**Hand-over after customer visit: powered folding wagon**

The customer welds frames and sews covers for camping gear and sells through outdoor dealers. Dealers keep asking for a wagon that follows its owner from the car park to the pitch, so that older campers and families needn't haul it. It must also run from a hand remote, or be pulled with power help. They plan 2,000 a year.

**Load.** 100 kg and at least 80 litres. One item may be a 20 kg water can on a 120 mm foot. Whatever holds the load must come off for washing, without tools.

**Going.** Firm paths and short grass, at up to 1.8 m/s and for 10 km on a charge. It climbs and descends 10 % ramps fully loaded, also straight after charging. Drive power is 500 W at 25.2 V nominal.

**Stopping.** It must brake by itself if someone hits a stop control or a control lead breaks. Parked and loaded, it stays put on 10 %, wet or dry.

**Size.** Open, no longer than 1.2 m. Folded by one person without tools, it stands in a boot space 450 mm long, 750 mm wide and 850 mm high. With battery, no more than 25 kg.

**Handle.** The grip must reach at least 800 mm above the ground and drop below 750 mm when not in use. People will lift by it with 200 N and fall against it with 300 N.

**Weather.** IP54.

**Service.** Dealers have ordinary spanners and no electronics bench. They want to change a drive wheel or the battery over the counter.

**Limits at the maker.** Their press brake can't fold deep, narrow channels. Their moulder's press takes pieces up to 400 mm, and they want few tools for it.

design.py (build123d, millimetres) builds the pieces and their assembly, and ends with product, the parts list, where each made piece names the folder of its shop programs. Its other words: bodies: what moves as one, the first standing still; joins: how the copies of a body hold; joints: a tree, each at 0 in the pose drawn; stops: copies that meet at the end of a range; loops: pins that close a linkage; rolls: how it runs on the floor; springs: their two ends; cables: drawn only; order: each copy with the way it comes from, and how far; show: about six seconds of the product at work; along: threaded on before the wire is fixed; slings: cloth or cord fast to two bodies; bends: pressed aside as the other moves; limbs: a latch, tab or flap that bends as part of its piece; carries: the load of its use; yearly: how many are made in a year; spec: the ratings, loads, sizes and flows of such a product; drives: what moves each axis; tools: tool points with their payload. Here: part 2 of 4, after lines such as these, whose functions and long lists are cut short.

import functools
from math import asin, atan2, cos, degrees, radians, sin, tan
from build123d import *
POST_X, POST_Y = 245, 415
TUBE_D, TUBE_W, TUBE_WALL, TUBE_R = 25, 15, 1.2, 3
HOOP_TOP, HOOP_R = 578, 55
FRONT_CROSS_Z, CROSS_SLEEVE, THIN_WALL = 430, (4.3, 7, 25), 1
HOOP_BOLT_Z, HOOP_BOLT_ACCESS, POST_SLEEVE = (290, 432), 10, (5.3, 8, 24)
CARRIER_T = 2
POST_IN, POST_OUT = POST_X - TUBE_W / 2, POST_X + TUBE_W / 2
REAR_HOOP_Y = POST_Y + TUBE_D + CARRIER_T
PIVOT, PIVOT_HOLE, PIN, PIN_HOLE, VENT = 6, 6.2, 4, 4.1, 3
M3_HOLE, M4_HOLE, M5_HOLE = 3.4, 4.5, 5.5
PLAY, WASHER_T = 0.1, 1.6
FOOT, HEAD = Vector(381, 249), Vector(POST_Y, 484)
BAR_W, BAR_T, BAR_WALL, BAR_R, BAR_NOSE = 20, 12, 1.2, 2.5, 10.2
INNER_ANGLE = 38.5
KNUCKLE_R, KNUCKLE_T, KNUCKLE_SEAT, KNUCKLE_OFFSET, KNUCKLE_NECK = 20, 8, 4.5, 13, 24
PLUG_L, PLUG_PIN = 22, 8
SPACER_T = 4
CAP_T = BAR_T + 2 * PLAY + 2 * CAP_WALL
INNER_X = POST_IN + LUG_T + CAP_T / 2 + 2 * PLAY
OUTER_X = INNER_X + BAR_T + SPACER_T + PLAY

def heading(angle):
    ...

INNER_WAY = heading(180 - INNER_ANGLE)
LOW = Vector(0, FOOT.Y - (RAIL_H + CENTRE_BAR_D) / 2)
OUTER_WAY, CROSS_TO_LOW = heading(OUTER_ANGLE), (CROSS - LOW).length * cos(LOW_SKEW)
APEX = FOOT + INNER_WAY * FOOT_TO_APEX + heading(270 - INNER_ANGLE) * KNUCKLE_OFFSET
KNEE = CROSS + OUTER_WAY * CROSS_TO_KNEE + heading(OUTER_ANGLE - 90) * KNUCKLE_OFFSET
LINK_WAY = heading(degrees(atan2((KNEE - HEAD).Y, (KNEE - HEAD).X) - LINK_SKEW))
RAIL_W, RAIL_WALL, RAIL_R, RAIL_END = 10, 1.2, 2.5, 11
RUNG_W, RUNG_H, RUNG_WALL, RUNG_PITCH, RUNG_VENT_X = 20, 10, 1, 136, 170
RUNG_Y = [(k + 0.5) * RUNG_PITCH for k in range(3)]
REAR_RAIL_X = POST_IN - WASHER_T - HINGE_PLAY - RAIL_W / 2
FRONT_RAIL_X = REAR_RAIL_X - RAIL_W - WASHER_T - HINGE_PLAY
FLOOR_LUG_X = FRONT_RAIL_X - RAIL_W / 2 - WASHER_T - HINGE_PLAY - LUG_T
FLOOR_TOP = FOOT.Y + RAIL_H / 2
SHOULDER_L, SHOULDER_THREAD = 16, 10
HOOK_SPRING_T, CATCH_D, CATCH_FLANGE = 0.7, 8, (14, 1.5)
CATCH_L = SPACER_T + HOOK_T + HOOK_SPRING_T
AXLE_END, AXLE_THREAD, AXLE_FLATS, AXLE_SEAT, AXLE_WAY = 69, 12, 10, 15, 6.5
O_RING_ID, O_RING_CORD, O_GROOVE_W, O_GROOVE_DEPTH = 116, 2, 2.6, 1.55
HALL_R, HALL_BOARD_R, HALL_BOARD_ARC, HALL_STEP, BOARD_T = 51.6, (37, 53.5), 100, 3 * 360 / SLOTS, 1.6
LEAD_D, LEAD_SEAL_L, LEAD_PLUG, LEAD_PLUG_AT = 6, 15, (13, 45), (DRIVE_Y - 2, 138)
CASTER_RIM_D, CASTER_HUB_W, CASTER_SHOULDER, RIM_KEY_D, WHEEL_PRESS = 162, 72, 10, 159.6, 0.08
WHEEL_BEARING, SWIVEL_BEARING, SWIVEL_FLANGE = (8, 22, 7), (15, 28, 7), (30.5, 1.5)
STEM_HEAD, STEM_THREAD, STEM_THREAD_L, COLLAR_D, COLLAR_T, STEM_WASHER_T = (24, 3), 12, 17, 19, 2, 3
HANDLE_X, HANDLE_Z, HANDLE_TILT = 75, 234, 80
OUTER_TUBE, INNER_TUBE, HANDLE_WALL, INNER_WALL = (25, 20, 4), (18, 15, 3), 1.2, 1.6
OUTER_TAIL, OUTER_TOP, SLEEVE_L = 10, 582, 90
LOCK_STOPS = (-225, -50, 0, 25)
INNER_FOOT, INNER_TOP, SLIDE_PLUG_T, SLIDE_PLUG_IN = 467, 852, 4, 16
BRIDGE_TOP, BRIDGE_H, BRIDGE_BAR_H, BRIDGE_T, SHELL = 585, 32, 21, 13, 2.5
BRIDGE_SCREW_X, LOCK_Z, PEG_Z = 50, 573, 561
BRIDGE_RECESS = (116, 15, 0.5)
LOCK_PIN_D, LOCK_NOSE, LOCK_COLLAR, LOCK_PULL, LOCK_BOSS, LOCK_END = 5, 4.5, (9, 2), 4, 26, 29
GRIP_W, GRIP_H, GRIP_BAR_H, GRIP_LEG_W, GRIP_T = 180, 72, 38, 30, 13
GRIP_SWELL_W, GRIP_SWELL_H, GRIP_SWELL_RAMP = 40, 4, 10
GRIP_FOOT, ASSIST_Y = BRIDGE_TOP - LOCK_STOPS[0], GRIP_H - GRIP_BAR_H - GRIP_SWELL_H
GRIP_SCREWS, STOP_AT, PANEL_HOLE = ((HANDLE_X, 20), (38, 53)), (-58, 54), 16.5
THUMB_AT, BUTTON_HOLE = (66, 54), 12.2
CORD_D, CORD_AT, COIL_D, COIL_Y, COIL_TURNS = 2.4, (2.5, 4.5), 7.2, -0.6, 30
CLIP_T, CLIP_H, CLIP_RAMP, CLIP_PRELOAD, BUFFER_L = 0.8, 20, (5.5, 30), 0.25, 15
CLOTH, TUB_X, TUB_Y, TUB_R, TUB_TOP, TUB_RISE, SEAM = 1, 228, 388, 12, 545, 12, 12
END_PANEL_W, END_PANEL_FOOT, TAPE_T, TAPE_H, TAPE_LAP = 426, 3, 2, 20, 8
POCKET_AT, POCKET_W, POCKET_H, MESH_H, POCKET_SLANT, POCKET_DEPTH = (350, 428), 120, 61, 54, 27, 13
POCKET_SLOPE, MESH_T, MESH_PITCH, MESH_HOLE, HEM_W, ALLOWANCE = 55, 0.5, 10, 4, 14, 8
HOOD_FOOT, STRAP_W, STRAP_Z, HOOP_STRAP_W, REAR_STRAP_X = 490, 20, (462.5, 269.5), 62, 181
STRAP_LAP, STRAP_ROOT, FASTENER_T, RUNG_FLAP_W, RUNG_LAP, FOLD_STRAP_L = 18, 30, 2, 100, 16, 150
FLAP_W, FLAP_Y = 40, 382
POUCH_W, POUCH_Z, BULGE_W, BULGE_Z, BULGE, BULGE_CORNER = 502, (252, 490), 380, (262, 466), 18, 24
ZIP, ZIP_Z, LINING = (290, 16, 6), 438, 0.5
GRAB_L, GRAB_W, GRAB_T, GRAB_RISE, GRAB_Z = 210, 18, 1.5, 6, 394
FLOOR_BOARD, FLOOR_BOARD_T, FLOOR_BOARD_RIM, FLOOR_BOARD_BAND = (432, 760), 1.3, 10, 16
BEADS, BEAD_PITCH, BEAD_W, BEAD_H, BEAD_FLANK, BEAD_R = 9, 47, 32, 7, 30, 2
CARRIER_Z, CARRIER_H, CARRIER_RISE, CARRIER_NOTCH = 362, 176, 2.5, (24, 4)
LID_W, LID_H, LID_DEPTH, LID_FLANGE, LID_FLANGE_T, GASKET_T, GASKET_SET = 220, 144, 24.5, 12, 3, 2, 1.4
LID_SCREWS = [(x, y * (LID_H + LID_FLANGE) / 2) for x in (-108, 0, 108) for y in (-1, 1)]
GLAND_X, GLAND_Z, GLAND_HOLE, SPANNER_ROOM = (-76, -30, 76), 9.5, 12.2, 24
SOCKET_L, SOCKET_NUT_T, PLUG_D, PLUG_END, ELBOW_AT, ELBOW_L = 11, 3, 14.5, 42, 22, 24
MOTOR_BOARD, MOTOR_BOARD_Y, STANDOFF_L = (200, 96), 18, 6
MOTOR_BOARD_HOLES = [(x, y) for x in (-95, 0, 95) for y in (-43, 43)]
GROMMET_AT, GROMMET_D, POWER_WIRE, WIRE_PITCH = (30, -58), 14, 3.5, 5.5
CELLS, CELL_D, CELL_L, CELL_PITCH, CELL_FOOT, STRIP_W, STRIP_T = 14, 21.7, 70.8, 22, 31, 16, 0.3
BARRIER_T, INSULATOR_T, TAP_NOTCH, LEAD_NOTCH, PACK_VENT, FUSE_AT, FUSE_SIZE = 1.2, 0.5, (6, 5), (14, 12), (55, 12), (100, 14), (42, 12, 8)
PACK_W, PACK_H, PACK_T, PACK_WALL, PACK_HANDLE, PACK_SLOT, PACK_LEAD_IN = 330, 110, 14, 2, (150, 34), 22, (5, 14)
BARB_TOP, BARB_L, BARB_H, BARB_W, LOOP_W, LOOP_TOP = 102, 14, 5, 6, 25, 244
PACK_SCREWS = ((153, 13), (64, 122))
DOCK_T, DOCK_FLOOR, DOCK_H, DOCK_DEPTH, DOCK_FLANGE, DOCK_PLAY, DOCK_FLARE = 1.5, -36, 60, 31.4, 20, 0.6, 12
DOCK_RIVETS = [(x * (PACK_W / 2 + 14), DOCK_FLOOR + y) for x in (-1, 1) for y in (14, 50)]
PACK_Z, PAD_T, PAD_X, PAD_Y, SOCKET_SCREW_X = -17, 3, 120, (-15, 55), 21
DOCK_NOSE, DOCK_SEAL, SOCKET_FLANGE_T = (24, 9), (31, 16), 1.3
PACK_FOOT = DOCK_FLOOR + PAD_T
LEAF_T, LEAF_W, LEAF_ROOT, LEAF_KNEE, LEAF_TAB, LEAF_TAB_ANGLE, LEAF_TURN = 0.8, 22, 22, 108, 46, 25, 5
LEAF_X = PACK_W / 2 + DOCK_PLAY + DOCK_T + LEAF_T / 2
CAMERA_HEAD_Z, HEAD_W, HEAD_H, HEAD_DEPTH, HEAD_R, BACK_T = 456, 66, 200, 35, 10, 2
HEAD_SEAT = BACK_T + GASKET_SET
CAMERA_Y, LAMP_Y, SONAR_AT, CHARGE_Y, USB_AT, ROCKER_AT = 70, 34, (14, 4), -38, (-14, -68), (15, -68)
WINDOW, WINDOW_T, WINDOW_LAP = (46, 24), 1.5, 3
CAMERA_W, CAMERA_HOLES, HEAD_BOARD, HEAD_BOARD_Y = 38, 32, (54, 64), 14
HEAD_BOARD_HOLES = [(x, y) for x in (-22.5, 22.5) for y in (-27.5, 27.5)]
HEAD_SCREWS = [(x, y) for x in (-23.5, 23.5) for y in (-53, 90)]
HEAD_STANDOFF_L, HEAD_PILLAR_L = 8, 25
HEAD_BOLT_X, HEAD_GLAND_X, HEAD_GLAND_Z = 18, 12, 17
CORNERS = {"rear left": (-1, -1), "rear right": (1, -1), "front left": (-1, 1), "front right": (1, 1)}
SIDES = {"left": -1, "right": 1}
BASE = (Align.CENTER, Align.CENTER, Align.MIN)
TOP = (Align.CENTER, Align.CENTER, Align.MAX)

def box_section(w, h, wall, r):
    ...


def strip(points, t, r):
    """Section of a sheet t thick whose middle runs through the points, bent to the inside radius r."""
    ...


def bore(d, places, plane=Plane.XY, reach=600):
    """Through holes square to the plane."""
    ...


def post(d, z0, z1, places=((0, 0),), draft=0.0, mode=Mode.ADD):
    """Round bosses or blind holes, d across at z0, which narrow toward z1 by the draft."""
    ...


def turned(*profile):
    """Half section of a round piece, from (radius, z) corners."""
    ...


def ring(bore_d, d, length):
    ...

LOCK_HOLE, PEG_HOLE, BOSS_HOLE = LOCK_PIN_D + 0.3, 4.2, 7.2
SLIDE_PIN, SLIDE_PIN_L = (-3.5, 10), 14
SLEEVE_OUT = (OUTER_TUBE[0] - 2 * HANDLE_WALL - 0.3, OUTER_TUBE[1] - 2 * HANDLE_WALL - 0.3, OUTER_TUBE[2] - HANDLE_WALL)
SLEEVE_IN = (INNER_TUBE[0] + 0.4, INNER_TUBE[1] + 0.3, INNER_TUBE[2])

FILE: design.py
def make_inner_tube():
    with BuildPart() as piece:
        extrude(box_section(*INNER_TUBE[:2], INNER_WALL, INNER_TUBE[2]), amount=INNER_TOP - INNER_FOOT)
        bore(LOCK_HOLE, [(0, LOCK_Z - stop - INNER_FOOT) for stop in LOCK_STOPS], Plane.XZ)
        bore(BOSS_HOLE, [(0, GRIP_FOOT + GRIP_SCREWS[0][1] - INNER_FOOT)], Plane.XZ)
        bore(3, [SLIDE_PIN], Plane.XZ)
    return piece.part


def make_slide_plug(drilled=True):
    w, d, r = INNER_TUBE[0] - 2 * INNER_WALL - PLAY, INNER_TUBE[1] - 2 * INNER_WALL - PLAY, INNER_TUBE[2] - INNER_WALL
    with BuildPart() as piece:
        with BuildSketch():
            RectangleRounded(*SLEEVE_OUT)
        extrude(amount=-SLIDE_PLUG_T, taper=1)
        with BuildSketch():
            RectangleRounded(w, d, r)
        extrude(amount=SLIDE_PLUG_IN, taper=0.6)
        with BuildSketch(Plane.XY.offset(-SLIDE_PLUG_T)):
            RectangleRounded(w - 3.6, d - 3.8, 1)
        extrude(amount=SLIDE_PLUG_IN + SLIDE_PLUG_T, taper=0.6, mode=Mode.SUBTRACT)
        with BuildSketch() as way:  # the cord runs straight through, beside the pivot
            with Locations((CORD_AT[0], -CORD_AT[1])):
                Rectangle(CORD_D + 1, CORD_D + 1)
        for depth in (SLIDE_PLUG_IN, -SLIDE_PLUG_T):
            extrude(way.sketch, amount=depth, taper=-0.6, mode=Mode.SUBTRACT)
        if drilled:
            bore(3, [SLIDE_PIN], Plane.XZ)
    return piece.part


def half_shell(outline, depth, edge_r, inset=0.0, square=lambda edge: False):
    """One side of a moulded case: the outline, drawn in by inset, with draft and a rounded edge."""
    with BuildPart() as body:
        with BuildSketch():
            add(outline)
            if inset:
                offset(amount=-inset, kind=Kind.INTERSECTION)
        extrude(amount=depth - inset, taper=1.5)
        fillet([e for e in edges().group_by(Axis.Z)[-1] if not square(e)], edge_r - inset)
    return body.part


def screw_bosses(heads, pilots, depth, wall, seat, d, reach=None):
    """Counterbored bosses whose screws bear at seat, and bosses that take the screws of the other half."""
    if heads:
        post(d + 6.6, depth - wall / 2, seat - 2 if reach else 0, heads, 1)
        post(2 * d + 0.4, depth, seat, heads, 1, Mode.SUBTRACT)
        bore(d + 0.3, heads)
    if pilots:
        post(2 * d + 0.4, depth - wall / 2, -(reach or 0), pilots, 0.6)
        post(0.85 * d, -(reach or 0), depth - wall, pilots, 0.6, Mode.SUBTRACT)


def grip_outline():
    with BuildSketch() as outline:
        Rectangle(GRIP_W, GRIP_H, align=(Align.CENTER, Align.MIN))
        Rectangle(GRIP_W - 2 * GRIP_LEG_W, GRIP_H - GRIP_BAR_H, align=(Align.CENTER, Align.MIN), mode=Mode.SUBTRACT)
        fillet(vertices().group_by(Axis.Y)[-1], 12)
        fillet(vertices().group_by(Axis.Y)[1], 9)
        x, under = GRIP_SWELL_W / 2, GRIP_H - GRIP_BAR_H
        Polygon((-x, ASSIST_Y), (x, ASSIST_Y), (x + GRIP_SWELL_RAMP, under), (-x - GRIP_SWELL_RAMP, under), align=None)
        fillet(vertices().filter_by(lambda v: abs(v.X) < x + GRIP_SWELL_RAMP + PLAY), 15)
    return outline.sketch


def channel(w, d, r, x, y0, y1):
    """The room of a tube that lies along y in the parting plane, with draft on its flanks."""
    with BuildPart() as room:
        with BuildSketch(Plane.XZ.offset(-y0)):
            flank = (d / 2) * tan(radians(1))
            Polygon((x - w / 2 - flank, 0), (x + w / 2 + flank, 0), (x + w / 2, d / 2), (x - w / 2, d / 2), align=None)
            fillet(vertices().group_by(Axis.Y)[-1], r)
        extrude(amount=y0 - y1)
    return room.part


GRIP_SEAT = INNER_TUBE[1] / 2 + 2


def grip_body(inset=0.0):
    return half_shell(grip_outline(), GRIP_T, 6, inset, lambda e: e.center().Y < inset + 1)


def make_grip_shell():
    w, d, r = INNER_TUBE
    (leg_x, leg_y), (bar_x, bar_y) = GRIP_SCREWS
    with BuildPart() as piece:
        add(grip_body())
        add(grip_body(SHELL), mode=Mode.SUBTRACT)
        for s in (-1, 1):
            with BuildSketch(Plane.XY.offset(1)):
                with Locations((s * HANDLE_X, INNER_TOP - GRIP_FOOT - 6)):
                    Rectangle(GRIP_LEG_W - SHELL, 1.5)
            rib = extrude(amount=GRIP_T, taper=-0.6, mode=Mode.PRIVATE)
            add(rib & grip_body(SHELL / 2))
            add(channel(w + PLAY, d + PLAY, r, s * HANDLE_X, -1, INNER_TOP - GRIP_FOOT), mode=Mode.SUBTRACT)
        screw_bosses([(-leg_x, leg_y), (-bar_x, bar_y)], [(leg_x, leg_y), (bar_x, bar_y)], GRIP_T, SHELL, GRIP_SEAT, 3.5, d / 2)
        with Locations(Pos(0, ASSIST_Y) * Rot(X=90)):
            Cylinder(BUTTON_HOLE / 2, 4 * SHELL, mode=Mode.SUBTRACT)  # for a 12 mm push button
    return piece.part


def make_grip_front():
    """The same moulding, drilled for the stop button and the thumb button."""
    with BuildPart() as piece:
        add(make_grip_shell())
        bore(PANEL_HOLE, [STOP_AT])
        bore(BUTTON_HOLE, [THUMB_AT])
    return piece.part


def bridge_outline():
    block = OUTER_TUBE[0] + 2 * SHELL + 1
    with BuildSketch() as outline:
        Rectangle(2 * HANDLE_X, BRIDGE_BAR_H, align=(Align.CENTER, Align.MAX))
        with GridLocations(2 * HANDLE_X, 0, 2, 1):
            Rectangle(block, BRIDGE_H, align=(Align.CENTER, Align.MAX))
    return outline.sketch


def bridge_body(inset=0.0):
    return half_shell(bridge_outline(), BRIDGE_T, 3.2, inset, lambda e: abs(e.tangent_at(0.5).X) > 0.5)


LOCK_AT = [(s * HANDLE_X, LOCK_Z - BRIDGE_TOP) for s in (-1, 1)]
BRIDGE_SCREWS = [(s * BRIDGE_SCREW_X, -BRIDGE_BAR_H / 2) for s in (-1, 1)]
BRIDGE_SEAT = 7


def bridge(front):
    (w, d, r), face = OUTER_TUBE, OUTER_TUBE[1] / 2
    with BuildPart() as piece:
        add(bridge_body())
        add(bridge_body(SHELL), mode=Mode.SUBTRACT)
        for x, _ in LOCK_AT:
            add(channel(w + PLAY, d + PLAY, r, x, -BRIDGE_H - 1, OUTER_TOP - BRIDGE_TOP), mode=Mode.SUBTRACT)
            add(channel(*SLEEVE_IN, x, -BRIDGE_H, 1), mode=Mode.SUBTRACT)
        post(PEG_HOLE - 0.2, BRIDGE_T - 1, SLEEVE_IN[1] / 2 + 0.2, [(x, PEG_Z - BRIDGE_TOP) for x, _ in LOCK_AT])
        screw_bosses(BRIDGE_SCREWS * (not front), BRIDGE_SCREWS * front, BRIDGE_T, SHELL, BRIDGE_SEAT, 3.5)
        if front:
            post(LOCK_COLLAR[0] + 4.6, BRIDGE_T - 1, LOCK_BOSS + SHELL, LOCK_AT, 1.5)
            post(LOCK_COLLAR[0] + 0.6, face, face + LOCK_COLLAR[1] + LOCK_PULL, LOCK_AT, 0.6, Mode.SUBTRACT)
            post(7.8, face + LOCK_COLLAR[1] + LOCK_PULL, LOCK_BOSS, LOCK_AT, 0.6, Mode.SUBTRACT)
            post(LOCK_HOLE, LOCK_BOSS, LOCK_BOSS + SHELL, LOCK_AT, mode=Mode.SUBTRACT)
        else:
            post(LOCK_HOLE, face, BRIDGE_T, LOCK_AT, mode=Mode.SUBTRACT)
            with BuildSketch(Plane.XY.offset(BRIDGE_T)):
                with Locations((0, -BRIDGE_BAR_H / 2)):
                    RectangleRounded(*BRIDGE_RECESS[:2], 1.5)
            extrude(amount=-BRIDGE_RECESS[2], taper=5, mode=Mode.SUBTRACT)
    return piece.part


def make_bridge_front():
    return bridge(True)


def make_bridge_rear():
    return bridge(False)


def lock_pin_profile():
    r, (collar, t), face = LOCK_PIN_D / 2, LOCK_COLLAR, OUTER_TUBE[1] / 2
    return [(r - 0.2, LOCK_END), (r, LOCK_END - 0.2), (r, face + t), (collar / 2, face + t), (collar / 2, face), (r, face), (r, LOCK_NOSE + 0.6), (r - 0.6, LOCK_NOSE)]


LOCK_TAP, LOCK_BAR_T = 7, 2


def make_lock_pin():
    with BuildPart() as piece:
        revolve(turned((0, LOCK_END), *lock_pin_profile(), (0, LOCK_NOSE)), Axis.Z)
        post(3, LOCK_END, LOCK_END - LOCK_TAP, mode=Mode.SUBTRACT)
        post(2.5, LOCK_END, LOCK_END - LOCK_TAP - 2, mode=Mode.SUBTRACT)
    return piece.part


LOCK_SPRING = {"wire": 0.6, "outer": 7, "active_coils": 8, "free_length": 19, "fitted_length": LOCK_BOSS - OUTER_TUBE[1] / 2 - LOCK_COLLAR[1]}


def make_lock_spring():
    return ring(LOCK_SPRING["outer"] - 2 * LOCK_SPRING["wire"], LOCK_SPRING["outer"], LOCK_SPRING["fitted_length"])


def make_lock_bar():
    with BuildPart() as piece:
        with BuildSketch():
            SlotCenterToCenter(2 * HANDLE_X, 14)
        extrude(amount=LOCK_BAR_T)
        bore(M3_HOLE, [(x, 0) for x in (-HANDLE_X, 0, HANDLE_X)])
    return piece.part


def make_handle_clip():
    """Two arms whose ramps bear on the tube's front corners and draw it onto the buffer, with a lead-in."""
    (w, d, r), (ramp, angle) = OUTER_TUBE, CLIP_RAMP
    x, corner = (w + CLIP_T) / 2 + PLAY, Vector(w / 2 - r, CLIP_T + BUFFER_L + d - r)
    knee = Vector(x, corner.Y + (r + CLIP_T / 2 - CLIP_PRELOAD - (x - corner.X) * cos(radians(angle))) / sin(radians(angle)))
    nose = knee + heading(90 + angle) * ramp
    arm = [(p.X, p.Y) for p in (Vector(x, CLIP_T / 2), knee, nose, nose + heading(90 - angle) * 9)]
    with BuildPart() as piece:
        extrude(strip([(-a, b) for a, b in arm[::-1]] + arm, CLIP_T, 4 * CLIP_T), amount=CLIP_H / 2, both=True)
        bore(M4_HOLE, [(0, 0)], Plane.XZ)
    return piece.part


# Cloth

END_WALL = TUB_Y - CLOTH


def rim(foot, top):
    """Trims to a strip between two heights, which rises to the middle of each side."""
    straight = TUB_Y - TUB_R - 4
    with BuildSketch(Plane.YZ) as side:
        edge = [(-TUB_Y - 2, 0), (-straight, 0), (0, TUB_RISE), (straight, 0), (TUB_Y + 2, 0)]
        Polygon(*[(a, foot + b * bool(foot)) for a, b in edge], *[(a, top + b) for a, b in edge[::-1]], align=None)
    extrude(side.sketch, amount=TUB_X + 1, both=True, mode=Mode.INTERSECT)


def make_cloth_tub():
    """Floor and sides in one blank; the sides wrap the corners, and the floor turns up at each end, as seams for the end panels."""
    x, y, top, lap = TUB_X - CLOTH / 2, TUB_Y - CLOTH / 2, TUB_TOP - FLOOR_TOP + TUB_RISE, END_PANEL_W / 2 - SEAM
    with BuildPart() as piece:
        for plane, a, height, b in ((Plane.XZ, x, top, TUB_Y - TUB_R - 4), (Plane.YZ, y, END_PANEL_FOOT + SEAM, lap - 2)):
            extrude(plane * strip([(-a, height), (-a, CLOTH / 2), (a, CLOTH / 2), (a, height)], CLOTH, CLOTH), amount=b, both=True)
        for s in (-1, 1):
            extrude(Pos(0, 0, 5) * strip([(s * lap, -s * y), (s * x, -s * y), (s * x, s * y), (s * lap, s * y)], CLOTH, TUB_R - CLOTH), amount=top - 5)
        rim(0, TUB_TOP - FLOOR_TOP)
    return piece.part


def make_end_panel():
    with BuildPart() as piece:
        with BuildSketch():
            Rectangle(END_PANEL_W, TUB_TOP - FLOOR_TOP - END_PANEL_FOOT, align=(Align.CENTER, Align.MIN))
        extrude(amount=CLOTH)
    return piece.part


def make_post_flap():
    """Closes the gap between the tub and a front post, from strap to strap."""
    with BuildPart() as piece:
        with BuildSketch():
            Rectangle(FLAP_W, STRAP_Z[0] - STRAP_Z[1] - STRAP_W)
        extrude(amount=CLOTH)
    return piece.part


def make_rim_tape():
    x, y, foot = TUB_X - CLOTH - TAPE_T / 2, END_WALL - CLOTH - TAPE_T / 2, TUB_TOP - FLOOR_TOP - TAPE_LAP
    with BuildPart() as piece:  # a folded binding
        extrude(strip([(0.5, -y), (x, -y), (x, y), (-x, y), (-x, -y), (-0.5, -y)], TAPE_T, TUB_R - CLOTH - TAPE_T), amount=foot + TAPE_H + TUB_RISE)
        rim(foot, foot + TAPE_H)
    return piece.part


def floor_form(outline, skin):
    """A slab with rows of beads: the forming tool's face, or with skin the board's top."""
    inner, outer, grow = RUNG_Y[1] - FLOOR_BOARD_BAND / 2, RUNG_Y[1] + FLOOR_BOARD_BAND / 2, skin * tan(radians(45 - BEAD_FLANK / 2))
    end = FLOOR_BOARD[1] / 2 - FLOOR_BOARD_RIM
    with BuildPart() as form:
        with BuildSketch(Plane.XY.offset(skin)):
            add(outline)
        extrude(amount=-skin - BEAD_H)
        with BuildSketch(Plane.XY.offset(skin)):
            for y0, y1 in ((-end, -outer), (-inner, inner), (outer, end)):
                with Locations((0, (y0 + y1) / 2)), GridLocations(BEAD_PITCH, 0, BEADS, 1):
                    SlotOverall(y1 - y0 + 2 * grow, BEAD_W + 2 * grow, rotation=90)
        extrude(amount=BEAD_H, taper=BEAD_FLANK)
        feet = [e for wire in faces().filter_by(Plane.XY).sort_by(Axis.Z)[1].inner_wires() for e in wire.edges()]
        fillet(feet, BEAD_R + FLOOR_BOARD_T - skin)
        fillet(edges().group_by(Axis.Z)[-1], BEAD_R + skin)
    return form.part


def make_floor_board():
    """Its beads span from rung to rung, and keep the load off the harness. Lifted out, it folds in three at the two flat bands."""
    with BuildSketch() as outline:
        RectangleRounded(*FLOOR_BOARD, TUB_R)
    with BuildPart() as piece:
        add(floor_form(outline.sketch, FLOOR_BOARD_T))
        add(floor_form(outline.sketch, 0), mode=Mode.SUBTRACT)
    return piece.part


def fold(frame, span, t, r, angle, length, growth):
    """Turns a sheet down by the angle and adds a flat, whose ends grow along the fold. The frame lies in the middle of the sheet's edge, x along it and y outward; gives the new edge."""
    (x0, x1), turn_axis = span, Axis((frame * Pos(0, 0, -r - t / 2)).position, -Plane(frame).x_dir)
    with BuildSketch(Plane(frame * Plane.XZ.location * Pos((x0 + x1) / 2, 0))) as edge:
        Rectangle(x1 - x0, t)
    revolve(edge.sketch, turn_axis, angle)
    frame = frame * Pos(0, 0, -r - t / 2) * Rot(X=-angle) * Pos(0, 0, r + t / 2)
    with BuildSketch(Plane(frame)) as flat:
        Polygon((x0, 0), (x1, 0), (x1 + growth[1], length), (x0 - growth[0], length), align=None)
    extrude(flat.sketch, amount=t / 2, both=True)
    return frame * Pos(0, length), (x0 - growth[0], x1 + growth[1])


def gusset_length(depth, t, r, slope):
    return (depth - 2 * t - 2 * r) / sin(radians(slope))


def bellows(corners, sewn, depth, t, r, slope, gusset=None):
    """A panel that stands off the cloth at z = 0. At each sewn edge a gusset slopes down, and its seam allowance is turned under; at the corners the gussets meet in darts."""
    corners, length = [Vector(p) for p in corners], gusset or gusset_length(depth, t, r, slope)
    ways = [(b - a).normalized() for a, b in zip(corners, corners[1:] + corners[:1])]
    with BuildSketch(Plane.XY.offset(depth - t)) as panel:
        Polygon(*corners, align=None)
    extrude(panel.sketch, amount=t)
    for k in sewn:
        start, end = corners[k], corners[(k + 1) % len(corners)]
        darts = [(n % len(corners) in sewn, radians(180 - ways[k].get_angle(ways[n % len(corners)]))) for n in (k + 1, k - 1)]
        mitres = [1 / tan(inside / 2 if dart else inside) for dart, inside in darts]
        frame, span = Plane((end.X, end.Y, depth - t / 2), x_dir=-ways[k]).location, (0, (end - start).length)
        frame, span = fold(frame, span, t, r, slope, length, [length * cos(radians(slope)) * m - dart * t for m, (dart, _) in zip(mitres, darts)])
        if not gusset:
            fold(frame, span, t, r, 180 - slope, ALLOWANCE, [-ALLOWANCE * m for m in mitres])


def mirrored(piece):
    with BuildPart() as other:
        add(piece)
        mirror(about=Plane.YZ, mode=Mode.REPLACE)
    return other.part


MESH_DEPTH, MESH_TOP = POCKET_DEPTH - CLOTH, POCKET_H + MESH_H
POCKET_SIDE = gusset_length(POCKET_DEPTH, CLOTH, CLOTH, POCKET_SLOPE) * cos(radians(POCKET_SLOPE)) + 2 * CLOTH


def pocket_face(low, high, inset=POCKET_SIDE):
    """The face of a side pocket between two heights, from its lower corner at the post."""
    far = [POCKET_W + y * tan(radians(POCKET_SLANT)) - inset / cos(radians(POCKET_SLANT)) for y in (low, high)]
    return [(inset, low), (far[0], low), (far[1], high), (inset, high)]


def make_pocket_a():
    with BuildPart() as piece:
        bellows(pocket_face(POCKET_SIDE, POCKET_H), (0, 1, 3), POCKET_DEPTH, CLOTH, CLOTH, POCKET_SLOPE)
    return piece.part


def make_mesh_a():
    """Net above a pocket; its foot is sewn inside the pocket's mouth."""
    rows = [POCKET_H + 5 + row * MESH_PITCH / 2 for row in range(7)]
    holes = [(x, y) for row, y in enumerate(rows) for x in range(15 + row % 2 * MESH_PITCH // 2, 2 * POCKET_W, MESH_PITCH) if x < pocket_face(y, y)[1][0] - 7]
    with BuildPart() as piece:
        bellows(pocket_face(POCKET_H + 2 * CLOTH, MESH_TOP), (1, 3), MESH_DEPTH, MESH_T, CLOTH, POCKET_SLOPE)
        with BuildSketch(Plane.XY.offset(MESH_DEPTH)):
            Polygon(*pocket_face(POCKET_H - ALLOWANCE, POCKET_H + 2 * CLOTH, POCKET_SIDE + 3), align=None)
        extrude(amount=-MESH_T)
        with BuildSketch():
            with Locations(*holes):
                Rectangle(MESH_HOLE, MESH_HOLE, rotation=45)
        extrude(amount=POCKET_DEPTH, mode=Mode.SUBTRACT)
    return piece.part


def make_hem_a():
    """Elastic binding along the net's mouth."""
    with BuildPart() as piece:
        bellows(pocket_face(MESH_TOP - HEM_W, MESH_TOP), (1, 3), POCKET_DEPTH, CLOTH, CLOTH + MESH_T, POCKET_SLOPE, gusset_length(MESH_DEPTH, MESH_T, CLOTH, POCKET_SLOPE))
    return piece.part


def make_pocket_b():
    return mirrored(make_pocket_a())


def make_mesh_b():
    return mirrored(make_mesh_a())


def make_hem_b():
    return mirrored(make_hem_a())


HOOD_DEPTH, HOOD_R = INNER_X + KNUCKLE_T + 0.5 + CLOTH - TUB_X, 3


def make_apex_hood():
    """Its two gussets lie on the inner bars."""
    slope = radians(INNER_ANGLE)
    peak = FOOT.Y + FOOT.X * tan(slope) + (BAR_W / 2 - HOOD_R) / cos(slope) - HOOD_FOOT
    with BuildPart() as piece:
        bellows([(-peak / tan(slope), 0), (peak / tan(slope), 0), (0, peak)], (1, 2), HOOD_DEPTH, CLOTH, HOOD_R, 90)
    return piece.part


def make_rear_pouch():
    """The bag's front, with the slit for its zip."""
    r, slope, cut = 3, 45, BULGE_CORNER
    side = gusset_length(BULGE, CLOTH, r, slope) * cos(radians(slope)) + r + CLOTH
    x, low, high = BULGE_W / 2 - side, BULGE_Z[0] + side, BULGE_Z[1] - side
    half = [(x - cut, low), (x, low + cut), (x, high - cut), (x - cut, high)]
    with BuildPart() as piece:
        bellows(half + [(-a, b) for a, b in half[::-1]], range(8), BULGE, CLOTH, r, slope)
        with BuildSketch(Plane.XY.offset(BULGE)):
            with Locations((0, ZIP_Z)):
                RectangleRounded(ZIP[0] - 2 * ALLOWANCE, ZIP[2], 1)
        extrude(amount=-CLOTH, mode=Mode.SUBTRACT)
    return piece.part


def make_pouch_back():
    with BuildPart() as piece:
        with BuildSketch():
            with Locations((0, sum(POUCH_Z) / 2)):
                Rectangle(POUCH_W, POUCH_Z[1] - POUCH_Z[0])
        extrude(amount=LINING)
    return piece.part


def webbing(path, width, t=CLOTH, r=3):
    with BuildPart() as piece:
        extrude(strip(path, t, r), amount=width / 2, both=True)
    return piece.part


def make_grab_strap():
    x, t = GRAB_L / 2, GRAB_T
    return webbing([(-x, t / 2), (24 - x, t / 2), (44 - x, GRAB_RISE), (x - 44, GRAB_RISE), (x - 24, t / 2), (x, t / 2)], GRAB_W, t, 30)


# Each strap is sewn on at one place only, goes right round its tube, and laps on itself there by hook and loop, which is pulled in shear.
WRAP_W, WRAP_D, LAP_RISE = (TUBE_W + CLOTH) / 2, (TUBE_D + CLOTH) / 2, CLOTH + FASTENER_T


def make_post_strap():
    """Its root is caught in the pocket's end seam, and presses the lap onto the post's inner face."""
    w, d, wall, seam = WRAP_W, WRAP_D, TUB_X + CLOTH / 2 - POST_X, POCKET_AT[0] - PLAY - POST_Y
    root = [(wall, seam), (wall, seam + STRAP_ROOT), (-w - LAP_RISE, -d - 3), (-w - LAP_RISE, d)]
    return webbing(root + [(w, d), (w, -d), (-w, -d), (-w, STRAP_LAP / 2)], STRAP_W)


def rim_strap(hoop_y, width):
    """Its root is sewn outside the end panel, and presses the lap onto the hoop's top."""
    w, d, wall, rim_z = WRAP_W, WRAP_D, END_WALL + CLOTH / 2 - hoop_y, TUB_TOP + TUBE_W / 2 - HOOP_TOP
    root = [(wall, rim_z - STRAP_ROOT), (wall, rim_z + 2), (-d - 2, w + LAP_RISE), (d, w + LAP_RISE)]
    return webbing(root + [(d, -w), (-d, -w), (-d, w), (STRAP_LAP / 2, w)], width)


def make_hoop_strap():
    return rim_strap(POST_Y, HOOP_STRAP_W)


def make_rear_strap():
    return rim_strap(REAR_HOOP_Y, STRAP_W)


def make_pouch_loop():
    w, d, end = WRAP_W, WRAP_D, STRAP_LAP / 2
    return webbing([(-end, -w), (d, -w), (d, w), (-d, w), (-d, -w - LAP_RISE), (end, -w - LAP_RISE)], STRAP_W)


def rung_flap(side, drop):
    """Two flaps are sewn under the tub, one each side of a rung, and lap beneath it."""
    x, top = side * (RUNG_W + CLOTH) / 2, -CLOTH / 2
    return webbing([(x + side * STRAP_ROOT, top), (x, top), (x, top - drop), (-side * RUNG_LAP / 2, top - drop)], RUNG_FLAP_W, r=2)


def make_inner_flap():
    return rung_flap(-1, RUNG_H)


def make_outer_flap():
    return rung_flap(1, RUNG_H + LAP_RISE)


def make_fold_strap():
    """A hand loop that lies under the board's middle bead. It is stitched through the tub onto both flaps, so that a pull lifts their rung."""
    root, low, lap, high = RUNG_W / 2 + STRAP_ROOT, CLOTH / 2, 1.5 * CLOTH + PLAY, BEAD_H - 1.5 * CLOTH
    return webbing([(-root, low), (root + FOLD_STRAP_L, low), (root + FOLD_STRAP_L, high), (root + 15, high), (root, lap), (-root, lap)], STRAP_W, r=CLOTH)


def make_pull_loop():
    """Threaded through the slot of the pack's handle and sewn to a captive ring; it stands above the tub's rim, where a finger reaches it."""
    w, low, top = PACK_T + CLOTH / 2, PACK_H + PACK_SLOT - CLOTH / 2, PACK_H + PACK_HANDLE[1] + CLOTH / 2
    lap = w + CLOTH + PLAY
    return webbing([(3 - w, top), (w, top), (w, low), (-w, low), (-w, LOOP_TOP), (lap, LOOP_TOP), (lap, low + 2)], LOOP_W, r=2)



CLINCH_HOLE, STANDOFF_HOLE, GASKET_STOP = 5.4, 4.2, 7.6
CARRIER_BOLTS = [(x, z - CARRIER_Z) for x in (-POST_X, POST_X) for z in HOOP_BOLT_Z]
STANDOFFS = [(x, y + MOTOR_BOARD_Y) for x, y in MOTOR_BOARD_HOLES]


def make_carrier():
    with BuildPart() as piece:
        with BuildSketch():
            with Locations((0, CARRIER_RISE)):
                RectangleRounded(2 * POST_OUT, CARRIER_H, 3)
            with GridLocations(2 * 212, 0, 2, 1):
                RectangleRounded(36, 140, 8, mode=Mode.SUBTRACT)
            with GridLocations(2 * 145, 0, 2, 1):
                RectangleRounded(32, 140, 8, mode=Mode.SUBTRACT)
            with Locations(*[(s * POST_OUT, CARRIER_RISE - CARRIER_H / 2) for s in (-1, 1)]):
                RectangleRounded(2 * CARRIER_NOTCH[0], 2 * CARRIER_NOTCH[1], 2, mode=Mode.SUBTRACT)  # for the lower post straps
        extrude(amount=CARRIER_T)
        for d, places in ((M5_HOLE, CARRIER_BOLTS), (CLINCH_HOLE, LID_SCREWS), (STANDOFF_HOLE, STANDOFFS), (PIN_HOLE + PLAY, DOCK_RIVETS), (GROMMET_D, [GROMMET_AT])):
            bore(d, places)
    return piece.part


def lid_outline(grow=0):
    with BuildSketch() as outline:
        RectangleRounded(LID_W + 2 * grow, LID_H + 2 * grow, 8 + grow / 2)
    return outline.sketch


def lid_room():
    return half_shell(lid_outline(), LID_DEPTH, 4, SHELL)


def make_controller_lid(drilled=True):
    with BuildPart() as piece:
        add(half_shell(lid_outline(), LID_DEPTH, 4))
        with BuildSketch():
            add(lid_outline(LID_FLANGE))
            with Locations(*[(x, -LID_H / 2 - LID_FLANGE) for x in GLAND_X]):
                RectangleRounded(SPANNER_ROOM, 2 * LID_FLANGE, 1, mode=Mode.SUBTRACT)  # a socket spanner goes on each port's hexagon
        extrude(amount=LID_FLANGE_T, taper=1.5)
        add(lid_room(), mode=Mode.SUBTRACT)
        post(GASKET_STOP, 0, -GASKET_SET, LID_SCREWS, 3)
        bore(M4_HOLE, LID_SCREWS)
        if drilled:  # for two M12 cable glands and an M12 panel socket
            bore(GLAND_HOLE, [(x, 0) for x in GLAND_X], gland_wall(LID_H, GLAND_Z), 4 * SHELL)
    return piece.part


def gland_wall(height, z):
    """The outside of a shell's lower wall at z, which leans in by the draft."""
    lean = radians(1.5)
    return Plane((0, -height / 2 + z * tan(lean), z), x_dir=(1, 0, 0), z_dir=(0, -cos(lean), sin(lean)))

def make_lid_gasket():
    with BuildPart() as piece:
        with BuildSketch():
            add(lid_outline(LID_FLANGE))
            add(lid_outline(-SHELL), mode=Mode.SUBTRACT)
            with Locations(*[(x, y * (1 + LID_FLANGE / 2 / abs(y))) for x, y in LID_SCREWS]):
                SlotCenterToCenter(LID_FLANGE, GASKET_STOP + 4 * PLAY, rotation=90, mode=Mode.SUBTRACT)
        extrude(amount=GASKET_T)
    return piece.part


def bare_board(size, holes):
    with BuildPart() as piece:
        with BuildSketch():
            RectangleRounded(*size, 3)
        extrude(amount=BOARD_T)
        bore(3.2, holes)
    return piece.part


def make_motor_board():
    return bare_board(MOTOR_BOARD, MOTOR_BOARD_HOLES)


def make_head_board():
    return bare_board(HEAD_BOARD, HEAD_BOARD_HOLES)


def make_battery_dock():
    """A pocket on the carrier's front: in its x, y and z, with the floor's top at y = 0."""
    t, x, z = DOCK_T, PACK_W / 2 + DOCK_PLAY + DOCK_T / 2, -DOCK_DEPTH - DOCK_T / 2
    with BuildPart() as piece:
        hat = strip([(-x - DOCK_FLANGE, -t / 2), (-x, -t / 2), (-x, z), (x, z), (x, -t / 2), (x + DOCK_FLANGE, -t / 2)], t, t)
        extrude(Plane.XZ.offset(-DOCK_H) * hat, amount=DOCK_H - 2 * t)
        rim_edge = Vector(DOCK_H + 2 * t, z)
        extrude(Plane.YZ * strip([rim_edge + heading(-30) * DOCK_FLARE, rim_edge, (-t / 2, z), (-t / 2, -3)], t, t), amount=x - 10, both=True)
        with Locations((0, 0, PACK_Z)):
            Box(DOCK_SEAL[0] + 4 * PLAY, 4 * t, DOCK_SEAL[1] + 4 * PLAY, mode=Mode.SUBTRACT)  # for the blade plug
        with BuildSketch(Plane.XY.offset(z)):
            with Locations((-PACK_W / 4, DOCK_H / 2), (PACK_W / 4, DOCK_H / 2)):
                SlotOverall(PACK_W / 3, DOCK_H / 2)
        extrude(amount=t, both=True, mode=Mode.SUBTRACT)
        bore(M3_HOLE, [(s * SOCKET_SCREW_X, PACK_Z) for s in (-1, 1)], Plane.XZ)
        bore(PIN_HOLE + PLAY, [(a, b - DOCK_FLOOR) for a, b in DOCK_RIVETS])
    return piece.part


def make_dock_seal():
    with BuildPart() as piece:
        with BuildSketch():
            RectangleRounded(*DOCK_SEAL, 2)
            RectangleRounded(*DOCK_NOSE, 3, mode=Mode.SUBTRACT)
        extrude(amount=GASKET_T)
    return piece.part


def make_battery_catch():
    """A spring leaf beside the pack, whose window snaps over the pack's barb; a finger pushes its tab outward through the rear hoop."""
    t, knee, rivets = LEAF_T, Vector(LEAF_X, LEAF_KNEE), DOCK_RIVETS[2:]
    low, foot = rivets[0][1] - 8, -DOCK_T - LEAF_T / 2
    with BuildPart() as piece:
        extrude(Plane.XY.offset(PACK_Z) * strip([(LEAF_X, low), knee, knee + heading(90 - LEAF_TAB_ANGLE) * LEAF_TAB], t, 4 * t), amount=LEAF_W / 2, both=True)
        extrude(Plane.XZ.offset(-LEAF_ROOT) * strip([(LEAF_X, PACK_Z), (LEAF_X, foot), (LEAF_X + DOCK_FLANGE - t, foot)], t, 4 * t), amount=LEAF_ROOT - low)
        with Locations((LEAF_X, PACK_FOOT + BARB_TOP + 3 * PLAY, PACK_Z)):
            Box(4 * t, BARB_L + 2, BARB_W + 2, align=(Align.CENTER, Align.MAX, Align.CENTER), mode=Mode.SUBTRACT)
        bore(PIN_HOLE + PLAY, rivets)
    return piece.part


CELL_X = [(k - (CELLS - 1) / 2) * CELL_PITCH + (k // 2 - CELLS // 4) * BARRIER_T for k in range(CELLS)]
STRIP_X = [sum(CELL_X[k:k + 4]) / 4 for k in range(0, CELLS - 3, 2)]
END_STRIP_X, PACK_SEAT = sum(CELL_X[-2:]) / 2, 7


def pack_outline():
    (w, h), (lead, lead_l), x = PACK_HANDLE, PACK_LEAD_IN, PACK_W / 2
    half = [(x - lead, 0), (x, lead_l), (x, PACK_H), (w / 2, PACK_H), (w / 2, PACK_H + h)]
    with BuildSketch() as outline:
        Polygon(*half, *[(-a, b) for a, b in half[::-1]], align=None)
        fillet(vertices(), 6)
        with Locations((0, PACK_H + PACK_SLOT / 2)):
            RectangleRounded(w - 44, PACK_SLOT, 8, mode=Mode.SUBTRACT)
    return outline.sketch


def pack_room():
    return half_shell(pack_outline(), PACK_T, 3, PACK_WALL)


def make_battery_shell():
    floor, span, side = PACK_T - PACK_WALL / 2, 2 * CELL_X[-1] + CELL_PITCH - 2, PACK_W / 2
    with BuildPart() as piece:
        add(half_shell(pack_outline(), PACK_T, 3))
        add(pack_room(), mode=Mode.SUBTRACT)
        for y, top in ((CELL_FOOT - 0.8, STRIP_W / 2 + 0.5), (CELL_FOOT + 14, 4), (CELL_FOOT + CELL_L - 14, 4), (CELL_FOOT + CELL_L + 0.8, STRIP_W / 2 + 0.5)):
            with BuildSketch(Plane.XY.offset(floor)):
                with Locations((0, y)):
                    Rectangle(span, 1.4)
            extrude(amount=top - floor, taper=0.6)
        with Locations(*[Pos(x, CELL_FOOT + CELL_L / 2) * Rot(X=90) for x in CELL_X]):
            Cylinder(CELL_D / 2 + PLAY / 2, CELL_L - 10, mode=Mode.SUBTRACT)  # cradles for 21700 cells
        with BuildSketch(Plane.XY.offset(floor)):  # walls between the series groups
            with Locations(*[(x, CELL_FOOT + CELL_L / 2) for x in STRIP_X]):
                Rectangle(BARRIER_T + PLAY, CELL_L - 2)
        extrude(amount=-floor, taper=0.6)
        with BuildSketch():  # a barb on each side, so that the pack goes in either way round
            Polygon((side - 1, BARB_TOP - BARB_L), (side + BARB_H, BARB_TOP - 2), (side + BARB_H, BARB_TOP), (side - 1, BARB_TOP), align=None)
            mirror(about=Plane.YZ)
        extrude(amount=BARB_W / 2, taper=1)
        with BuildSketch():  # two cheeks under the handle keep the pull loop in its middle
            with Locations(*[(s * (LOOP_W + PACK_WALL + 1) / 2, PACK_H + PACK_SLOT - 1) for s in (-1, 1)]):
                Rectangle(PACK_WALL, 2 * PACK_WALL)
        extrude(amount=PACK_T - 4, taper=1)
        screw_bosses([(-x, y) for x, y in PACK_SCREWS], PACK_SCREWS, PACK_T, PACK_WALL, PACK_SEAT, 2.9)
        add(channel(DOCK_SEAL[0] + 2 * PLAY, DOCK_SEAL[1] + 2 * PLAY, 0.5, 0, -1, PACK_WALL + 1), mode=Mode.SUBTRACT)
        bore(VENT, [PACK_VENT])
    return piece.part


def cell_strip(cells):
    with BuildPart() as piece:
        with BuildSketch():
            RectangleRounded(CELL_X[cells - 1] - CELL_X[0] + 12, STRIP_W, 1)
        extrude(amount=STRIP_T)
    return piece.part


def make_series_strip():
    return cell_strip(4)


def make_end_strip():
    return cell_strip(2)


def make_pole_insulator():
    """Self-adhesive fishpaper over the strips at one end of the cells; a notch bares each strip for its lead."""
    with BuildPart() as piece:
        with BuildSketch():
            RectangleRounded(2 * CELL_X[-1] + STRIP_W, STRIP_W, 1)
            for (w, depth), places in ((TAP_NOTCH, STRIP_X[::2]), (LEAD_NOTCH, [END_STRIP_X])):
                with Locations(*[(x, STRIP_W / 2) for x in places]):
                    RectangleRounded(w, 2 * depth, 1, mode=Mode.SUBTRACT)
        extrude(amount=INSULATOR_T)
    return piece.part


# Camera head

CAMERA_SCREWS = [(s * CAMERA_HOLES / 2, CAMERA_Y + s * CAMERA_HOLES / 2) for s in (-1, 1)]
HEAD_STANDOFFS = [(x, y + HEAD_BOARD_Y) for x, y in HEAD_BOARD_HOLES] + CAMERA_SCREWS
HEAD_BOLTS = [(s * HEAD_BOLT_X, FRONT_CROSS_Z - CAMERA_HEAD_Z) for s in (-1, 1)]
SONARS = [(s * SONAR_AT[0], SONAR_AT[1]) for s in (-1, 1)]
WINDOWS = [(0, CAMERA_Y), (0, LAMP_Y)]


def head_outline():
    with BuildSketch() as outline:
        RectangleRounded(HEAD_W, HEAD_H, HEAD_R)
    return outline.sketch


def make_head_plate():
    with BuildPart() as piece:
        extrude(head_outline(), amount=BACK_T)
        for d, places in ((STANDOFF_HOLE, HEAD_STANDOFFS), (CLINCH_HOLE, HEAD_BOLTS + HEAD_SCREWS)):
            bore(d, places)
    return piece.part


def make_head_gasket():
    with BuildPart() as piece:
        extrude(box_section(HEAD_W, HEAD_H, 4, HEAD_R), amount=GASKET_T)
    return piece.part


def head_room():
    return half_shell(head_outline(), HEAD_DEPTH, 5, SHELL)


def make_head_shell(drilled=True):
    with BuildPart() as piece:
        add(half_shell(head_outline(), HEAD_DEPTH, 5))
        add(head_room(), mode=Mode.SUBTRACT)
        post(7.6, HEAD_DEPTH - SHELL, HEAD_PILLAR_L - HEAD_SEAT, HEAD_SCREWS, 0.6)
        post(M3_HOLE + 0.2, HEAD_PILLAR_L - HEAD_SEAT, HEAD_DEPTH, HEAD_SCREWS, 0.6, Mode.SUBTRACT)
        with BuildSketch(Plane.XY.offset(HEAD_DEPTH)):
            with Locations(*WINDOWS):
                RectangleRounded(WINDOW[0] + 0.4, WINDOW[1] + 0.4, 5.2)
        extrude(amount=-1, mode=Mode.SUBTRACT)
        with BuildSketch(Plane.XY.offset(HEAD_DEPTH)):
            with Locations(*WINDOWS):
                RectangleRounded(WINDOW[0] - 2 * WINDOW_LAP, WINDOW[1] - 2 * WINDOW_LAP, 2)
            with Locations(*SONARS):
                Circle(8)
            with Locations((0, CHARGE_Y), USB_AT):
                Circle(PANEL_HOLE / 2)
            with Locations(ROCKER_AT):
                Rectangle(12.9, 19.2)
        extrude(amount=-SHELL, mode=Mode.SUBTRACT)
        if drilled:  # for M12 panel sockets
            bore(GLAND_HOLE, [(s * HEAD_GLAND_X, 0) for s in (-1, 1)], gland_wall(HEAD_H, HEAD_GLAND_Z), 4 * SHELL)
    return piece.part


def make_window():
    with BuildPart() as piece:
        with BuildSketch():
            RectangleRounded(*WINDOW, 5)
        extrude(amount=WINDOW_T)
    return piece.part


# Bought parts

def round_part(*profile):
    with BuildPart() as piece:
        revolve(turned(*profile), Axis.Z)
    return piece.part


def dome(d, h, z=0, way=1):
    """Half section of a round head."""
    with BuildSketch(Plane.XZ) as section:
        with Locations((0, z)):
            Ellipse(d / 2, h)
            Rectangle(d, h, align=(Align.MIN, Align.MIN if way > 0 else Align.MAX), mode=Mode.INTERSECT)
    return section.sketch


@functools.cache
def rivet(d, grip):
    with BuildPart() as piece:
        Cylinder(d / 2, grip, align=TOP)
        revolve(dome(1.75 * d, 0.6 * d), Axis.Z)
        revolve(dome(1.75 * d, 0.6 * d, -grip, -1), Axis.Z)
    return piece.part


@functools.cache
def screw(d, length, head, height, edge=0.6):
    with BuildPart() as piece:
        Cylinder(head / 2, height, align=BASE)
        fillet(edges().sort_by(Axis.Z)[-1], edge * height)
        Cylinder(d / 2, length, align=TOP)
        with BuildSketch(Plane.XY.offset(height)):
            RegularPolygon(0.3 * d, 6, major_radius=False)
        extrude(amount=-height / 2, mode=Mode.SUBTRACT)
    return piece.part


@functools.cache
def nut(d, flats, height, collar=0.0):
    with BuildPart() as piece:
        with BuildSketch():
            RegularPolygon(flats / 2, 6, major_radius=False)
        extrude(amount=height)
        Cylinder(0.47 * flats, height + collar, align=BASE)
        bore(d, [(0, 0)])
    return piece.part


def make_axle_nut():
    with BuildPart() as piece:
        add(nut(AXLE_THREAD, 18, 12))
        revolve(turned((AXLE_THREAD / 2, 0), (13, 0), (13, 1.8), (9, 3.4), (AXLE_THREAD / 2, 3.4)), Axis.Z)
    return piece.part


def bearing(inner, d, outer, width):
    """Inner and outer ring."""
    return ring(inner, d, width), ring(d, outer, width)


def make_swivel_ring():
    """Outer ring of a flanged bearing, flange down."""
    (_, d, width), (flange, t) = SWIVEL_BEARING, SWIVEL_FLANGE
    return round_part((COLLAR_D / 2, 0), (flange / 2, 0), (flange / 2, t), (d / 2, t), (d / 2, width), (COLLAR_D / 2, width))


def bush(bore_d, d, length, flange, t):
    """The flange stands on z = 0, and the shank points down."""
    return round_part((bore_d / 2, -length), (d / 2 - 0.3, -length), (d / 2, 0.3 - length), (d / 2, 0), (flange / 2, 0), (flange / 2, t - 0.5), (flange / 2 - 0.5, t), (bore_d / 2, t))


def make_wheel_sleeve():
    half = [(4.1, CASTER_HUB_W / 2 - WHEEL_BEARING[2]), (5.5, CASTER_HUB_W / 2 - WHEEL_BEARING[2]), (5.5, 0.5), (9.2, 0.5)]
    return round_part(*half, *[(r, -z) for r, z in half[::-1]])


def make_lock_knob():
    return round_part((1.5, 0), (5, 0), (4, 9), (10, 12), (10, 15), (8, 17), (0, 17), (0, 7), (1.5, 7))


def make_zip():
    length, tape, chain = ZIP
    with BuildPart() as piece:
        Box(length, tape, 0.6, align=TOP)
        Box(length - 2 * ALLOWANCE - 2, chain - 1, CLOTH + 0.5, align=BASE)
        with Locations((length / 2 - 3 * ALLOWANCE, 0, CLOTH + 0.2)):
            Box(18, 9, 3, align=BASE)
    return piece.part


def make_shoulder_screw():
    with BuildPart() as piece:
        Cylinder(5.25, 3.3, align=BASE)
        fillet(edges().sort_by(Axis.Z)[-1], 2)
        Cylinder(PIVOT / 2 - 0.02, SHOULDER_L, align=TOP)
        Cylinder(2.5, SHOULDER_L + SHOULDER_THREAD, align=TOP)
        with Locations(Pos(0, 0, 3.3), Pos(0, 0, 3.3) * Rot(Z=90)):
            Box(5.5, 1.1, 2, align=TOP, mode=Mode.SUBTRACT)
    return piece.part


def make_tube_plug(wall=TUBE_WALL):
    w, d, r = TUBE_W - 2 * wall, TUBE_D - 2 * wall, TUBE_R - wall
    with BuildPart() as piece:
        with BuildSketch():
            RectangleRounded(TUBE_W, TUBE_D, TUBE_R)
        extrude(amount=2.5, taper=20)
        extrude(box_section(w, d, 1.5, r), amount=-10)
    return piece.part


def make_handle_plug():
    w, d, r = OUTER_TUBE
    with BuildPart() as piece:
        with BuildSketch():
            RectangleRounded(w, d, r)
        extrude(amount=1)
        extrude(box_section(w - 2 * HANDLE_WALL, d - 2 * HANDLE_WALL, HANDLE_WALL, r - HANDLE_WALL), amount=-5)
        with BuildSketch():
            with Locations((CORD_AT[0], d / 2)):
                SlotCenterToCenter(d - 2 * CORD_AT[1], CORD_D + 2 * PLAY, rotation=90)
        extrude(amount=d, both=True, mode=Mode.SUBTRACT)
    return piece.part


def make_gland():
    with BuildPart() as piece:
        with BuildSketch():
            RegularPolygon(7.5, 6, major_radius=False)
        extrude(amount=3.5)
        revolve(turned((0, -8), (6, -8), (6, 5.5), (8.3, 5.5), (8.3, 17), (6, 22), (0, 22)), Axis.Z)
        bore(6.5, [(0, 0)])
    return piece.part


def make_panel_socket():
    """M12, put in from inside with its wires and their plug; z = 0 is the outside of the wall."""
    return round_part((0, SOCKET_L), (6, SOCKET_L), (6, -SHELL), (8, -SHELL), (8, -SHELL - 3), (5, -SHELL - 3), (5, -SHELL - 8), (0, -SHELL - 8))


def plug_ring(end):
    r, low = PLUG_D / 2, SOCKET_NUT_T + 1
    return [(0, SOCKET_L), (6, SOCKET_L), (6, low), (r, low), (r, SOCKET_L + 4), (6, SOCKET_L + 4), (6, end - 8), (4, end), (0, end)]


def make_straight_plug():
    return round_part(*plug_ring(PLUG_END))


def make_elbow_plug():
    with BuildPart() as piece:
        revolve(turned(*plug_ring(ELBOW_AT + 8)), Axis.Z)
        with Locations(Pos(0, 0, ELBOW_AT) * Rot(X=90)):
            Cylinder(4.5, ELBOW_L, align=BASE)
    return piece.part


CLIP_WALL = 1.2
CLIP_RISE, PLUG_RISE = LEAD_D / 2 + CLIP_WALL, LEAD_PLUG[0] / 2 + CLIP_WALL


def cable_clip(d, play):
    with BuildPart() as piece:
        Box(d + 6, d + 4, 1, align=BASE)
        with Locations(Pos(0, 0, d / 2 + CLIP_WALL) * Rot(Y=90)):
            Cylinder(d / 2 + CLIP_WALL, d + 1)
            Cylinder(d / 2 + play, d + 6, mode=Mode.SUBTRACT)
    return piece.part


def make_lead_plug():
    r, length = LEAD_PLUG[0] / 2, LEAD_PLUG[1]
    half = [(0, 0), (LEAD_D / 2 + 1, 0), (r, 8)]
    return round_part(*half, *[(x, length - z) for x, z in half[::-1]])


def make_o_ring():
    with BuildPart() as piece:
        Torus((O_RING_ID + O_RING_CORD) / 2, O_RING_CORD / 2)
    return piece.part


def make_buffer():
    return round_part((0, BUFFER_L), (7.5, BUFFER_L), (7.5, 0), (2, 0), (2, 5), (0, 5))


def make_cell():
    r = CELL_D / 2
    return round_part((0, 0), (r - 0.5, 0), (r, 0.5), (r, CELL_L - 1.2), (r - 0.5, CELL_L - 0.7), (5, CELL_L - 0.7), (5, CELL_L), (0, CELL_L))


BMS_AT, BMS_SIZE = (-70, 16), (80, 22, 5)


def make_protection_board():
    with BuildPart() as piece:
        Box(*BMS_SIZE[:2], BOARD_T, align=TOP)
        with GridLocations(9, 0, 4, 1):
            Box(6.5, 10, BMS_SIZE[2], align=TOP)
    return piece.part


def make_pack_socket():
    """Along z from the pack's underside; its mouth opens downward, and is as much wider than the plug's nose as the dock has play."""
    (w, d), (nose_w, nose_d), t = DOCK_SEAL, DOCK_NOSE, SOCKET_FLANGE_T
    with BuildPart() as piece:
        Box(w, d, 16, align=BASE)
        with Locations((0, 0, -t), (0, 0, PACK_WALL + 3 * PLAY)):
            Box(w + 3, d + 3, t, align=BASE)
        Box(nose_w + 2 * DOCK_PLAY, nose_d + 2 * DOCK_PLAY, 26, mode=Mode.SUBTRACT)
    return piece.part


SEAL_SEAT = DOCK_T + PAD_T - SOCKET_FLANGE_T - GASKET_SET


def make_dock_plug():
    """Along z from the dock floor's underside. Its blades float in a tapered nose, and its wires are potted."""
    with BuildPart() as piece:
        Box(2 * SOCKET_SCREW_X + 8, DOCK_SEAL[1] + 2, 4, align=TOP)
        Box(*DOCK_NOSE, 10, align=TOP)
        Box(*DOCK_SEAL, SEAL_SEAT, align=BASE)
        with BuildSketch():
            RectangleRounded(*DOCK_NOSE, 3)
        extrude(amount=11)
        extrude(faces().sort_by(Axis.Z)[-1], amount=5, taper=22)
        bore(3, [(s * SOCKET_SCREW_X, 0) for s in (-1, 1)])
    return piece.part


def make_grommet():
    r = GROMMET_D / 2
    with BuildPart() as piece:
        revolve(turned((0, -2), (r + 2.5, -2), (r + 2.5, 0), (r, 0), (r, CARRIER_T), (r + 1, CARRIER_T), (r, CARRIER_T + 2), (0, CARRIER_T + 2)), Axis.Z)
        bore(POWER_WIRE, [(s * WIRE_PITCH / 2, 0) for s in (-1, 1)])
    return piece.part


def make_camera_module():
    with BuildPart() as piece:
        Box(CAMERA_W, CAMERA_W, BOARD_T, align=BASE)
        Box(16, 16, 2, align=TOP)
        Box(17, 17, 9, align=BASE)
        Cylinder(7, 24, align=BASE)
        bore(3.2, [(x, y - CAMERA_Y) for x, y in CAMERA_SCREWS])
    return piece.part


def make_sonar():
    return round_part((0, 1.2), (9, 1.2), (9.5, 0), (8, 0), (8, -11), (0, -11))


def make_stop_button():
    return round_part((0, 15), (9, 14.5), (12, 12), (12, 9), (6, 8), (6, 3), (10, 3), (10, 0), (8, 0), (8, -14), (7, -14), (7, -20), (0, -20))


def make_charge_socket():
    """With its cap on."""
    return round_part((0, 7), (7, 7), (9, 5), (9, 2), (10, 2), (10, 0), (8, 0), (8, -14), (5, -14), (5, -18), (0, -18))


def make_usb_outlet():
    with BuildPart() as piece:
        revolve(turned((0, 2), (9.5, 2), (10, 0), (8, 0), (8, -18), (0, -18)), Axis.Z)
        with Locations((0, 0, 2)):
            Box(12.5, 5.1, 10, align=TOP, mode=Mode.SUBTRACT)  # USB-A mouth
    return piece.part


def make_rocker_switch():
    with BuildPart() as piece:
        Box(19, 12.7, 11, align=TOP)
        Box(7.8, 4.8, 17.1, align=TOP)
        Box(21, 15, 2, align=BASE)
        with BuildSketch(Plane.XZ):
            Polygon((-8.3, 2), (8.3, 2), (8.3, 5.1), (-8.3, 3.1), align=None)
            Polygon((-10.1, -SHELL - PLAY), (-9.5, -8), (9.5, -8), (10.1, -SHELL - PLAY), align=None)
        extrude(amount=5, both=True)
    return piece.part


def make_assist_button():
    return round_part((0, 4), (5, 3.4), (8, 1.5), (8, 0), (6, 0), (6, -SHELL - 0.4), (7.5, -SHELL - 0.4), (7.5, -SHELL - 2.4), (5, -SHELL - 2.4), (5, -14), (0, -14))


def make_thumb_button():
    """Its plunger lies below the rim of its guard ring."""
    return round_part((0, 2), (5.5, 2), (6, 3.5), (7.5, 3.5), (8, 0), (6, 0), (6, -9), (5, -9), (5, -14), (0, -14))


PAD_SQUEEZE = 0.5  # the thermal pads are so much thicker than their gaps
MOTOR_PAD, CAMERA_PAD = (190, 16, STANDOFF_L - CARRIER_T + PAD_SQUEEZE), (16, 16, 4 + PAD_SQUEEZE)
MOTOR_PAD_Y = MOTOR_BOARD_Y - 12


def pad(size):
    with BuildPart() as piece:
        Box(*size, align=BASE)
    return piece.part


# Places

X, Y, Z = Vector(1, 0, 0), Vector(0, 1, 0), Vector(0, 0, 1)


def at(x, y, z, up=Z, right=None):
    return Plane((x, y, z), x_dir=right, z_dir=up).location


def on_side(corner, x, point, way=Vector(1, 0)):
    """At a point of a side cross, x out from the middle; the piece's z points outboard."""
    sx, sy = corner
    return at(sx * x, sy * point.X, point.Y, X * sx, (0, sy * way.X, way.Y))


def turned_over(z):
    return Pos(0, 0, z) * Rot(X=180)


ALL, REAR, FRONT = list(CORNERS.values()), list(CORNERS.values())[:2], list(CORNERS.values())[2:]
BOTH = list(SIDES.values())

# Each knuckle half: kind, place, the body it belongs to, the tube it is plugged into, and the way out of that tube
KNUCKLES = []
for k, (name, corner) in enumerate(CORNERS.items(), 1):
    rear = corner[1] < 0
    for body, tube_name, x, point, way, hand, outer in (
        ("link", "Corner link", OUTER_X, KNEE, LINK_WAY, -1, True),
        ("outer bar", "Outer bar", OUTER_X, KNEE, OUTER_WAY, 1, False),
        ("outer bar", "Outer bar", OUTER_X, LOW, -OUTER_WAY, 1, rear),
        ("inner bar", "Inner bar", INNER_X, APEX, INNER_WAY, -1, rear),
    ):
        hand *= corner[0] * corner[1]
        kind = f"{'Outer' if outer else 'Inner'} knuckle {'A' if hand > 0 else 'B'}"
        place = on_side(corner, x, point, way)
        KNUCKLES.append({"kind": kind, "copy": f"{kind}-{sum(n['kind'] == kind for n in KNUCKLES) + 1}", "place": place, "body": f"{name} {body}", "tube": f"{tube_name}-{k}",
                         "out": (0, corner[1] * way.X, way.Y), "pin": place * Pos(-KNUCKLE_NECK - PLUG_PIN, hand * KNUCKLE_OFFSET, BAR_T / 2)})


def knuckles(kind):
    return [k["place"] for k in KNUCKLES if k["kind"] == kind]


CAP_FACE = CAP_T / 2 + PLAY
REAR_FOOT_GRIP = round(INNER_X + CAP_FACE - REAR_RAIL_X + RAIL_W / 2 + PLAY, 1)
FRONT_FOOT_GRIP = round(INNER_X + CAP_FACE - FLOOR_LUG_X, 1)
CROSS_GRIP = round(OUTER_X - INNER_X + BAR_T + 2 * PLAY, 1)
HEAD_GRIP = round(OUTER_X + CAP_FACE - POST_IN, 1)
KNUCKLE_GRIP = round(2 * KNUCKLE_SEAT + 2 * PLAY, 1)
FLOOR_GRIP = round(REAR_RAIL_X - FRONT_RAIL_X + RAIL_W + WASHER_T + 2 * PLAY, 1)
HOOK_GRIP, HOOK_CATCH_GRIP, HOOK_X = round(HEAD_GRIP + CATCH_L, 1), round(HEAD_GRIP + CATCH_L + CATCH_FLANGE[1], 1), POST_IN + HEAD_GRIP + SPACER_T
